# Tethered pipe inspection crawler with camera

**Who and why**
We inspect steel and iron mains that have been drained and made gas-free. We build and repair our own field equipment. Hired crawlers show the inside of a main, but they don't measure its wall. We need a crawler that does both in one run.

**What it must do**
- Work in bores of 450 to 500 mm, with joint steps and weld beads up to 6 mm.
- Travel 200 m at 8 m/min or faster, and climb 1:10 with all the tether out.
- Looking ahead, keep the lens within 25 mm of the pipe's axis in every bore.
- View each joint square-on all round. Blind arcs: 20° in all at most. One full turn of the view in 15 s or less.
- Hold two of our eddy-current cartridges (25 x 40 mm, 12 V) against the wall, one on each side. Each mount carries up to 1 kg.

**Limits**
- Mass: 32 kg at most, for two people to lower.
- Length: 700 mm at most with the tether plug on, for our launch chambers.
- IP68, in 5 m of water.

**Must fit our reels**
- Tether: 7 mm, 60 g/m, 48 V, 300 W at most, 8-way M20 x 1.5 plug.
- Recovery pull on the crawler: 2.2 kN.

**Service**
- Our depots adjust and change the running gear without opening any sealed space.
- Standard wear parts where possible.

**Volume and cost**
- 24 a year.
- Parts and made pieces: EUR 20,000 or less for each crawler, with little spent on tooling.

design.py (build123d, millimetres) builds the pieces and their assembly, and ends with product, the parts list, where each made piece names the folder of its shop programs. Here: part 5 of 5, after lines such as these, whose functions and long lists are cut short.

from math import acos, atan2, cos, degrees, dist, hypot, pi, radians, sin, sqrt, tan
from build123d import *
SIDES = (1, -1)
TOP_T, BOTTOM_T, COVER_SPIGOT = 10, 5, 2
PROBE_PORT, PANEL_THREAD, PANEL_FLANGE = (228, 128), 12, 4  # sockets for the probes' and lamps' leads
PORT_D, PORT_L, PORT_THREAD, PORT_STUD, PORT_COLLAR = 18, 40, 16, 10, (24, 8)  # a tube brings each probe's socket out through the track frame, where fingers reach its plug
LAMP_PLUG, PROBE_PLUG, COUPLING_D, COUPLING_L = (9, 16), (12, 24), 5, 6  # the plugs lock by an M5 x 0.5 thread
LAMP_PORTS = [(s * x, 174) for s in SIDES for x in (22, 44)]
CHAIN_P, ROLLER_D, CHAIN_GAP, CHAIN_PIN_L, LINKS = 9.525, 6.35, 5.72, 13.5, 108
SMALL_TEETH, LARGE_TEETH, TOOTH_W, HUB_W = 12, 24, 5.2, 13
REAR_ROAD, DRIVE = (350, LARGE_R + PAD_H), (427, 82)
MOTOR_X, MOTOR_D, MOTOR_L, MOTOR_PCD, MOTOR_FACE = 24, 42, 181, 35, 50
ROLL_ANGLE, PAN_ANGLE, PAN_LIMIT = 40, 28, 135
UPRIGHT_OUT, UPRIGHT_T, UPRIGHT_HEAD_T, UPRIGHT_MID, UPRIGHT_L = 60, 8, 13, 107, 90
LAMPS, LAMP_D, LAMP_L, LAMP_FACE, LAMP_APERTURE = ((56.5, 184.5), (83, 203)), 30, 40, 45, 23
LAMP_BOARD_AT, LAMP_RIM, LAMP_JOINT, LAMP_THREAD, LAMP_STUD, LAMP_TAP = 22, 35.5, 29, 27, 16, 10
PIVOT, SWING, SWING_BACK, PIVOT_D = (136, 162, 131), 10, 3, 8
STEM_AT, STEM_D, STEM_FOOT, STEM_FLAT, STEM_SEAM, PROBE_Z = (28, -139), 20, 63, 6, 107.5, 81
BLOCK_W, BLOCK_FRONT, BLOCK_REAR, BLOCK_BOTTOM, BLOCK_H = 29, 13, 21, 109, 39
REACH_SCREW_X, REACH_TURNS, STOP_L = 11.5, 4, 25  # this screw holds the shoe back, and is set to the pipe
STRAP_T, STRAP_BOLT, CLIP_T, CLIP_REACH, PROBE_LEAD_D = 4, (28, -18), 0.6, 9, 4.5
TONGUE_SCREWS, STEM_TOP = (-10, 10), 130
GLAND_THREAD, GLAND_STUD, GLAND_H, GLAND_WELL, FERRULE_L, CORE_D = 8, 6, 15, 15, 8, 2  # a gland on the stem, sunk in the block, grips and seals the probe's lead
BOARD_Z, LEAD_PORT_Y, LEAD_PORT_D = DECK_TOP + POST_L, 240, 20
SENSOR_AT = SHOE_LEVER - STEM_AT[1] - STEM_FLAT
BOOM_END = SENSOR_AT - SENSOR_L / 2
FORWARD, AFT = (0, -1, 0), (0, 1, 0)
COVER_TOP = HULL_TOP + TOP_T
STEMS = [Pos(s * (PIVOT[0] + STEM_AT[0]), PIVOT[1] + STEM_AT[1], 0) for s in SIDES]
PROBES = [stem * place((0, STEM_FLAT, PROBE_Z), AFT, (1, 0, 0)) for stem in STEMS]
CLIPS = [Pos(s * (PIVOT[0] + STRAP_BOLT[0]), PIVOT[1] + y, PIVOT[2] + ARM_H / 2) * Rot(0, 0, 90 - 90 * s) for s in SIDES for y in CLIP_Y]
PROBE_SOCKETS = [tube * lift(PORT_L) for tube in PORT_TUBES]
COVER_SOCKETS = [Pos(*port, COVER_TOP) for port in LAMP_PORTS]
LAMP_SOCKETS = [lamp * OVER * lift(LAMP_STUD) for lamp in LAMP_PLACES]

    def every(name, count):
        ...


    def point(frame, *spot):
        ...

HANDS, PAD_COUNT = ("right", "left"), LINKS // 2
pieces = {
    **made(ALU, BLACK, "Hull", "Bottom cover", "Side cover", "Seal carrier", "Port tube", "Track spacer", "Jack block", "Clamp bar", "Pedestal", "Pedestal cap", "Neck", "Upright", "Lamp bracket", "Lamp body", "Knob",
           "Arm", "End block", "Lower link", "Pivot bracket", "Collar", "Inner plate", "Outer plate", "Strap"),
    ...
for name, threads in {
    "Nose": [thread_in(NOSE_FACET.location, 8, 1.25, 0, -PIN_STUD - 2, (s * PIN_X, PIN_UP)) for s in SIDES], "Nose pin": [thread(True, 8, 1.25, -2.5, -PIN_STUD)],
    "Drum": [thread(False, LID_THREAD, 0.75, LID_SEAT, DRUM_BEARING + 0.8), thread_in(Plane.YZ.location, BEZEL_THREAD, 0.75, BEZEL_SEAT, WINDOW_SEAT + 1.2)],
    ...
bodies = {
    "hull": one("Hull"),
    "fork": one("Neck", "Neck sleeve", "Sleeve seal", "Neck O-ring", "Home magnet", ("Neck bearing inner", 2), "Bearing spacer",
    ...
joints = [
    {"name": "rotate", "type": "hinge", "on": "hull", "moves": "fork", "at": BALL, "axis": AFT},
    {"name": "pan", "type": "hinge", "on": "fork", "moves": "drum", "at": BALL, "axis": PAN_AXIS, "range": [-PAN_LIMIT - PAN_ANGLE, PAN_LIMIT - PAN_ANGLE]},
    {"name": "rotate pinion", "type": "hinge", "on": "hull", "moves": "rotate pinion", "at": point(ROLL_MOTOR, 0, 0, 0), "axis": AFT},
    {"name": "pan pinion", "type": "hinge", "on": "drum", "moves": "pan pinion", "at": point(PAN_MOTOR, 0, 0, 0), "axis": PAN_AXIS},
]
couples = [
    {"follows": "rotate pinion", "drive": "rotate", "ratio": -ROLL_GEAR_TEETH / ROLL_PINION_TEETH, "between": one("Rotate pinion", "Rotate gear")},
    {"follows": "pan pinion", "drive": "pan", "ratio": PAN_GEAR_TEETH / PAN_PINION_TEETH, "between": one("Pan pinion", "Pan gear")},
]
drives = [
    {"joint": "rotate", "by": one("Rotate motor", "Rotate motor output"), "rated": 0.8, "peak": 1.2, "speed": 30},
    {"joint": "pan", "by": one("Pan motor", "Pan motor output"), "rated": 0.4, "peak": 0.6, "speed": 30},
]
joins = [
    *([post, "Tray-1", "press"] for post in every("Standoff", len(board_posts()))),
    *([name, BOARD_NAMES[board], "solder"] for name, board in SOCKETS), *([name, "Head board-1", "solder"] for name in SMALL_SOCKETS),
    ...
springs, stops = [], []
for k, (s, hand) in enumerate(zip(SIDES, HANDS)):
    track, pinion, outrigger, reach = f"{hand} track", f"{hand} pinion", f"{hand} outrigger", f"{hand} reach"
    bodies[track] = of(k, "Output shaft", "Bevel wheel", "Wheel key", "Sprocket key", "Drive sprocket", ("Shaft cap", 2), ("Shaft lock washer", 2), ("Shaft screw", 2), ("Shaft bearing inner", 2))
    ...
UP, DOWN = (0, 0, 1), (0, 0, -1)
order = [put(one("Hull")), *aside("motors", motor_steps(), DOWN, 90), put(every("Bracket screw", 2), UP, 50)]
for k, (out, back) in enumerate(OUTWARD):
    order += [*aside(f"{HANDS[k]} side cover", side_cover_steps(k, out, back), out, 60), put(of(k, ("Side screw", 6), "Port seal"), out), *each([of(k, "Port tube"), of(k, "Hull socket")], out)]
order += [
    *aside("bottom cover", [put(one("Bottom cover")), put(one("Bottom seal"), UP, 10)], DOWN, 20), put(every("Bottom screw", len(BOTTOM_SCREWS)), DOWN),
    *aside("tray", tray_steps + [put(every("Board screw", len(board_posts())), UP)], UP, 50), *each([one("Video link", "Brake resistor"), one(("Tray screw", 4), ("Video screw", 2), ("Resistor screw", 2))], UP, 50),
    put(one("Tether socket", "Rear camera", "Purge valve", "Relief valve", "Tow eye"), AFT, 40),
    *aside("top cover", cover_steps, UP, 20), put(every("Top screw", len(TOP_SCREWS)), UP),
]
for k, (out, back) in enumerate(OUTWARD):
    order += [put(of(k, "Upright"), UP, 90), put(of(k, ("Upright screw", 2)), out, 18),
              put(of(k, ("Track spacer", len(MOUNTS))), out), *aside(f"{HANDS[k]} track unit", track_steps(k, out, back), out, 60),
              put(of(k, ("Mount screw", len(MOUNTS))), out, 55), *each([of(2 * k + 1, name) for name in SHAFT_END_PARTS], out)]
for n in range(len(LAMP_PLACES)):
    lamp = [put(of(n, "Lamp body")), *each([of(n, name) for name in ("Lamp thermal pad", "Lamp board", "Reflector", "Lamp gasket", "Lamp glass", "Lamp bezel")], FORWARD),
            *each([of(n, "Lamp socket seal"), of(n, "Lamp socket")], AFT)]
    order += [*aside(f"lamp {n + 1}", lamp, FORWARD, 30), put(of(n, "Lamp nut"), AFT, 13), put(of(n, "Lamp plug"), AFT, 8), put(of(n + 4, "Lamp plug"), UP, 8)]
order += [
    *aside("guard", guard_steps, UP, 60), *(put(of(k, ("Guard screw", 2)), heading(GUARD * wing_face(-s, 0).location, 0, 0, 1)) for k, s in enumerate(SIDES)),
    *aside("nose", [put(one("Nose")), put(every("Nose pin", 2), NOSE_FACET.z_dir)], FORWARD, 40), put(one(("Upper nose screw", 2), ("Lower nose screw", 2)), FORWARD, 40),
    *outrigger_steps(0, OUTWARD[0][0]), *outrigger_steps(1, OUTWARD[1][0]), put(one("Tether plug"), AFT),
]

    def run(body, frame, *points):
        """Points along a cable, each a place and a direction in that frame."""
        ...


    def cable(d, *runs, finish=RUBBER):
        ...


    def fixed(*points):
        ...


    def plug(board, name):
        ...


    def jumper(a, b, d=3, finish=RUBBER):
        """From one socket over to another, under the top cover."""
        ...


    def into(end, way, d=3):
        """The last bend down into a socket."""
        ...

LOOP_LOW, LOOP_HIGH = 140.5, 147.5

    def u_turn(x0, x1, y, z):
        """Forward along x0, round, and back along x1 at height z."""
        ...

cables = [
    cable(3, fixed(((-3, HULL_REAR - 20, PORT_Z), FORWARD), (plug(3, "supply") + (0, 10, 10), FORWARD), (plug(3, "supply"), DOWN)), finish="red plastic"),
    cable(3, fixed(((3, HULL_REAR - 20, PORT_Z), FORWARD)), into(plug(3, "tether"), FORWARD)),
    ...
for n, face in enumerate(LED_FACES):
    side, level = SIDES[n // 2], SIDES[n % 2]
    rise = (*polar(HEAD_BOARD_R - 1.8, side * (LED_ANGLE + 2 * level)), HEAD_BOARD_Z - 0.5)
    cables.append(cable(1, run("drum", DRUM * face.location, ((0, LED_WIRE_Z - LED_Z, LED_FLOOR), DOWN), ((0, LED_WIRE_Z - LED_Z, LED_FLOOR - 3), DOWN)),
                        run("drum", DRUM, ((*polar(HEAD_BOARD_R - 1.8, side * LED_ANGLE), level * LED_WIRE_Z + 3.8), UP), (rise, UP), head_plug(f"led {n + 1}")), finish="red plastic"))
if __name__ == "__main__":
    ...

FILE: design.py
    for k, (s, hand) in enumerate(zip(SIDES, HANDS)):
        x, (stem_x, stem_y, _), top = s * MOTOR_X, STEMS[k].position, BLOCK_BOTTOM + BLOCK_H
        jacket_end = STEM_TOP - GLAND_STUD - FERRULE_L - 4  # the cores go on in their inner sheath
        cables += [
            jumper(plug(3, f"{hand} driver"), plug(k + 1, "power"), finish="red plastic"), jumper(plug(0, f"{hand} driver"), plug(k + 1, "signals"), finish="grey plastic"),
            cable(3, fixed(((x, LEAD_PORT_Y, DRIVE[1] + 18), UP), ((x, LEAD_PORT_Y, BOARD_Z + 16), UP), (plug(k + 1, "motor") + (0, -13, 15), AFT), (plug(k + 1, "motor"), DOWN))),
            cable(2, run("hull", PROBE_SOCKETS[k], ((0, 0, -7), DOWN), ((0, 0, -PORT_L - PORT_STUD - 2), DOWN)), into(plug(0, f"{hand} probe"), (-s * 0.15, -1, 0), 2)),
            # Its bow gives the outrigger its swing, and the frame its travel
            cable(PROBE_LEAD_D, run("hull", PROBE_SOCKETS[k], ((0, 0, PANEL_FLANGE + PROBE_PLUG[1]), UP)),
                  fixed(((s * (PIVOT[0] + 30), PROBE_PORT[0] - 20, top - 10), (0, -1, 0.7)), ((s * (PIVOT[0] + 24), PROBE_PORT[0] - 50, top + 7), (-s * 0.3, -1, 0))),
                  *(run(f"{hand} outrigger", clip, *(((-CLIP_REACH, s * y, PROBE_LEAD_D / 2 + CLIP_T + 0.1), (0, -s, 0)) for y in (7, -7))) for clip in CLIPS[2 * k:2 * k + 2]),
                  run(f"{hand} outrigger", Pos(), ((stem_x - s * 4, stem_y + 13.5, top + 10.5), (s * 0.25, -1, 0)), ((stem_x, stem_y, STEM_TOP + GLAND_H), DOWN), ((stem_x, stem_y, jacket_end), DOWN))),
            cable(CORE_D, run(f"{hand} outrigger", STEMS[k], ((0, 0, jacket_end), DOWN), ((0, 0, PROBE_Z + 6.5), DOWN), ((0, 6.5, PROBE_Z), AFT), ((0, STEM_FLAT + BOOM_END, PROBE_Z), AFT))),
        ]
        for n, ((_, z), (port_x, port_y)) in enumerate(zip(LAMPS, LAMP_PORTS)):
            lamp, port, end = LAMP_SOCKETS[2 * k + n], COVER_SOCKETS[2 * k + n], PANEL_FLANGE + LAMP_PLUG[1]
            cables += [
                cable(2, run("hull", lamp, ((0, 0, -LAMP_STUD - LAMP_BOARD_AT), UP), ((0, 0, -7), UP))),
                cable(3, run("hull", lamp, ((0, 0, end), UP)), fixed(((s * (UPRIGHT_OUT + 3 + 9 * n), 100 + 8 * n, z - 2 - 6 * n), AFT), ((s * (UPRIGHT_OUT + 4 + 5 * n), 160 - 18 * n, z + 1 - 12 * n), AFT),
                                                                     ((s * (port_x + 10 - 2 * n), port_y + 7 - 16 * n, COVER_TOP + end + 12), (-s, 1.7 * n - 0.6, 0))), run("hull", port, ((0, 0, end), DOWN))),
                cable(3, run("hull", port, ((0, 0, -7), DOWN), ((0, 0, -TOP_T - 2), DOWN)), fixed(((s * (port_x - 5), port_y - 10, LOOP_LOW), (-s * 0.4, -1, 0))),
                      u_turn(s * (port_x - 9), s * (port_x + 11), 150, LOOP_HIGH), into(plug(0, f"lamp {2 * k + n + 1}"), (-s * 0.7, 0.7, 0))),
            ]

    def driven(turns):
        return {"right track": 360 * turns, "left track": 360 * turns, "roll": turns * LARGE_TEETH * CHAIN_P}

    product = {
        "name": "Pipe inspection crawler",
        "yearly": 24,
        "pieces": pieces,
        "bodies": bodies,
        "joins": joins,
        "joints": joints,
        "couples": couples,
        "drives": drives,
        "springs": springs,
        "stops": stops,
        "rolls": {"along": FORWARD, "wheels": []},
        "tools": [{"on": name, "at": point(probe, 0, 0, SENSOR_AT), "payload_kg": 1} for name, probe in zip(every("Sensor shoe", 2), PROBES)],
        "cables": cables,
        "order": order,
        "show": [
            {"move": {**driven(1), "pan": -PAN_ANGLE, "rotate": -ROLL_ANGLE}, "seconds": 2},
            {"move": {"right reach": 360 * REACH_TURNS, "left reach": 360 * REACH_TURNS}, "light": True, "seconds": 0.5},
            {"move": {"right outrigger": SWING, "left outrigger": SWING, "pan": 90 - PAN_ANGLE}, "seconds": 1},
            {"move": {"rotate": 360 - ROLL_ANGLE}, "seconds": 2.5, "steady": True},
            {"move": {"right outrigger": SWING / 2, "left outrigger": SWING / 2, "pan": -90 - PAN_ANGLE, **driven(1.5)}, "seconds": 1.5},
        ],
        "spec": {"grams": 25300, "size": [362, None, 274], "volts": 48, "watts": 300, "ip": 68,
                 "loads": [{"on": "Tow eye-1", "newtons": 2200, "way": AFT}]},
    }
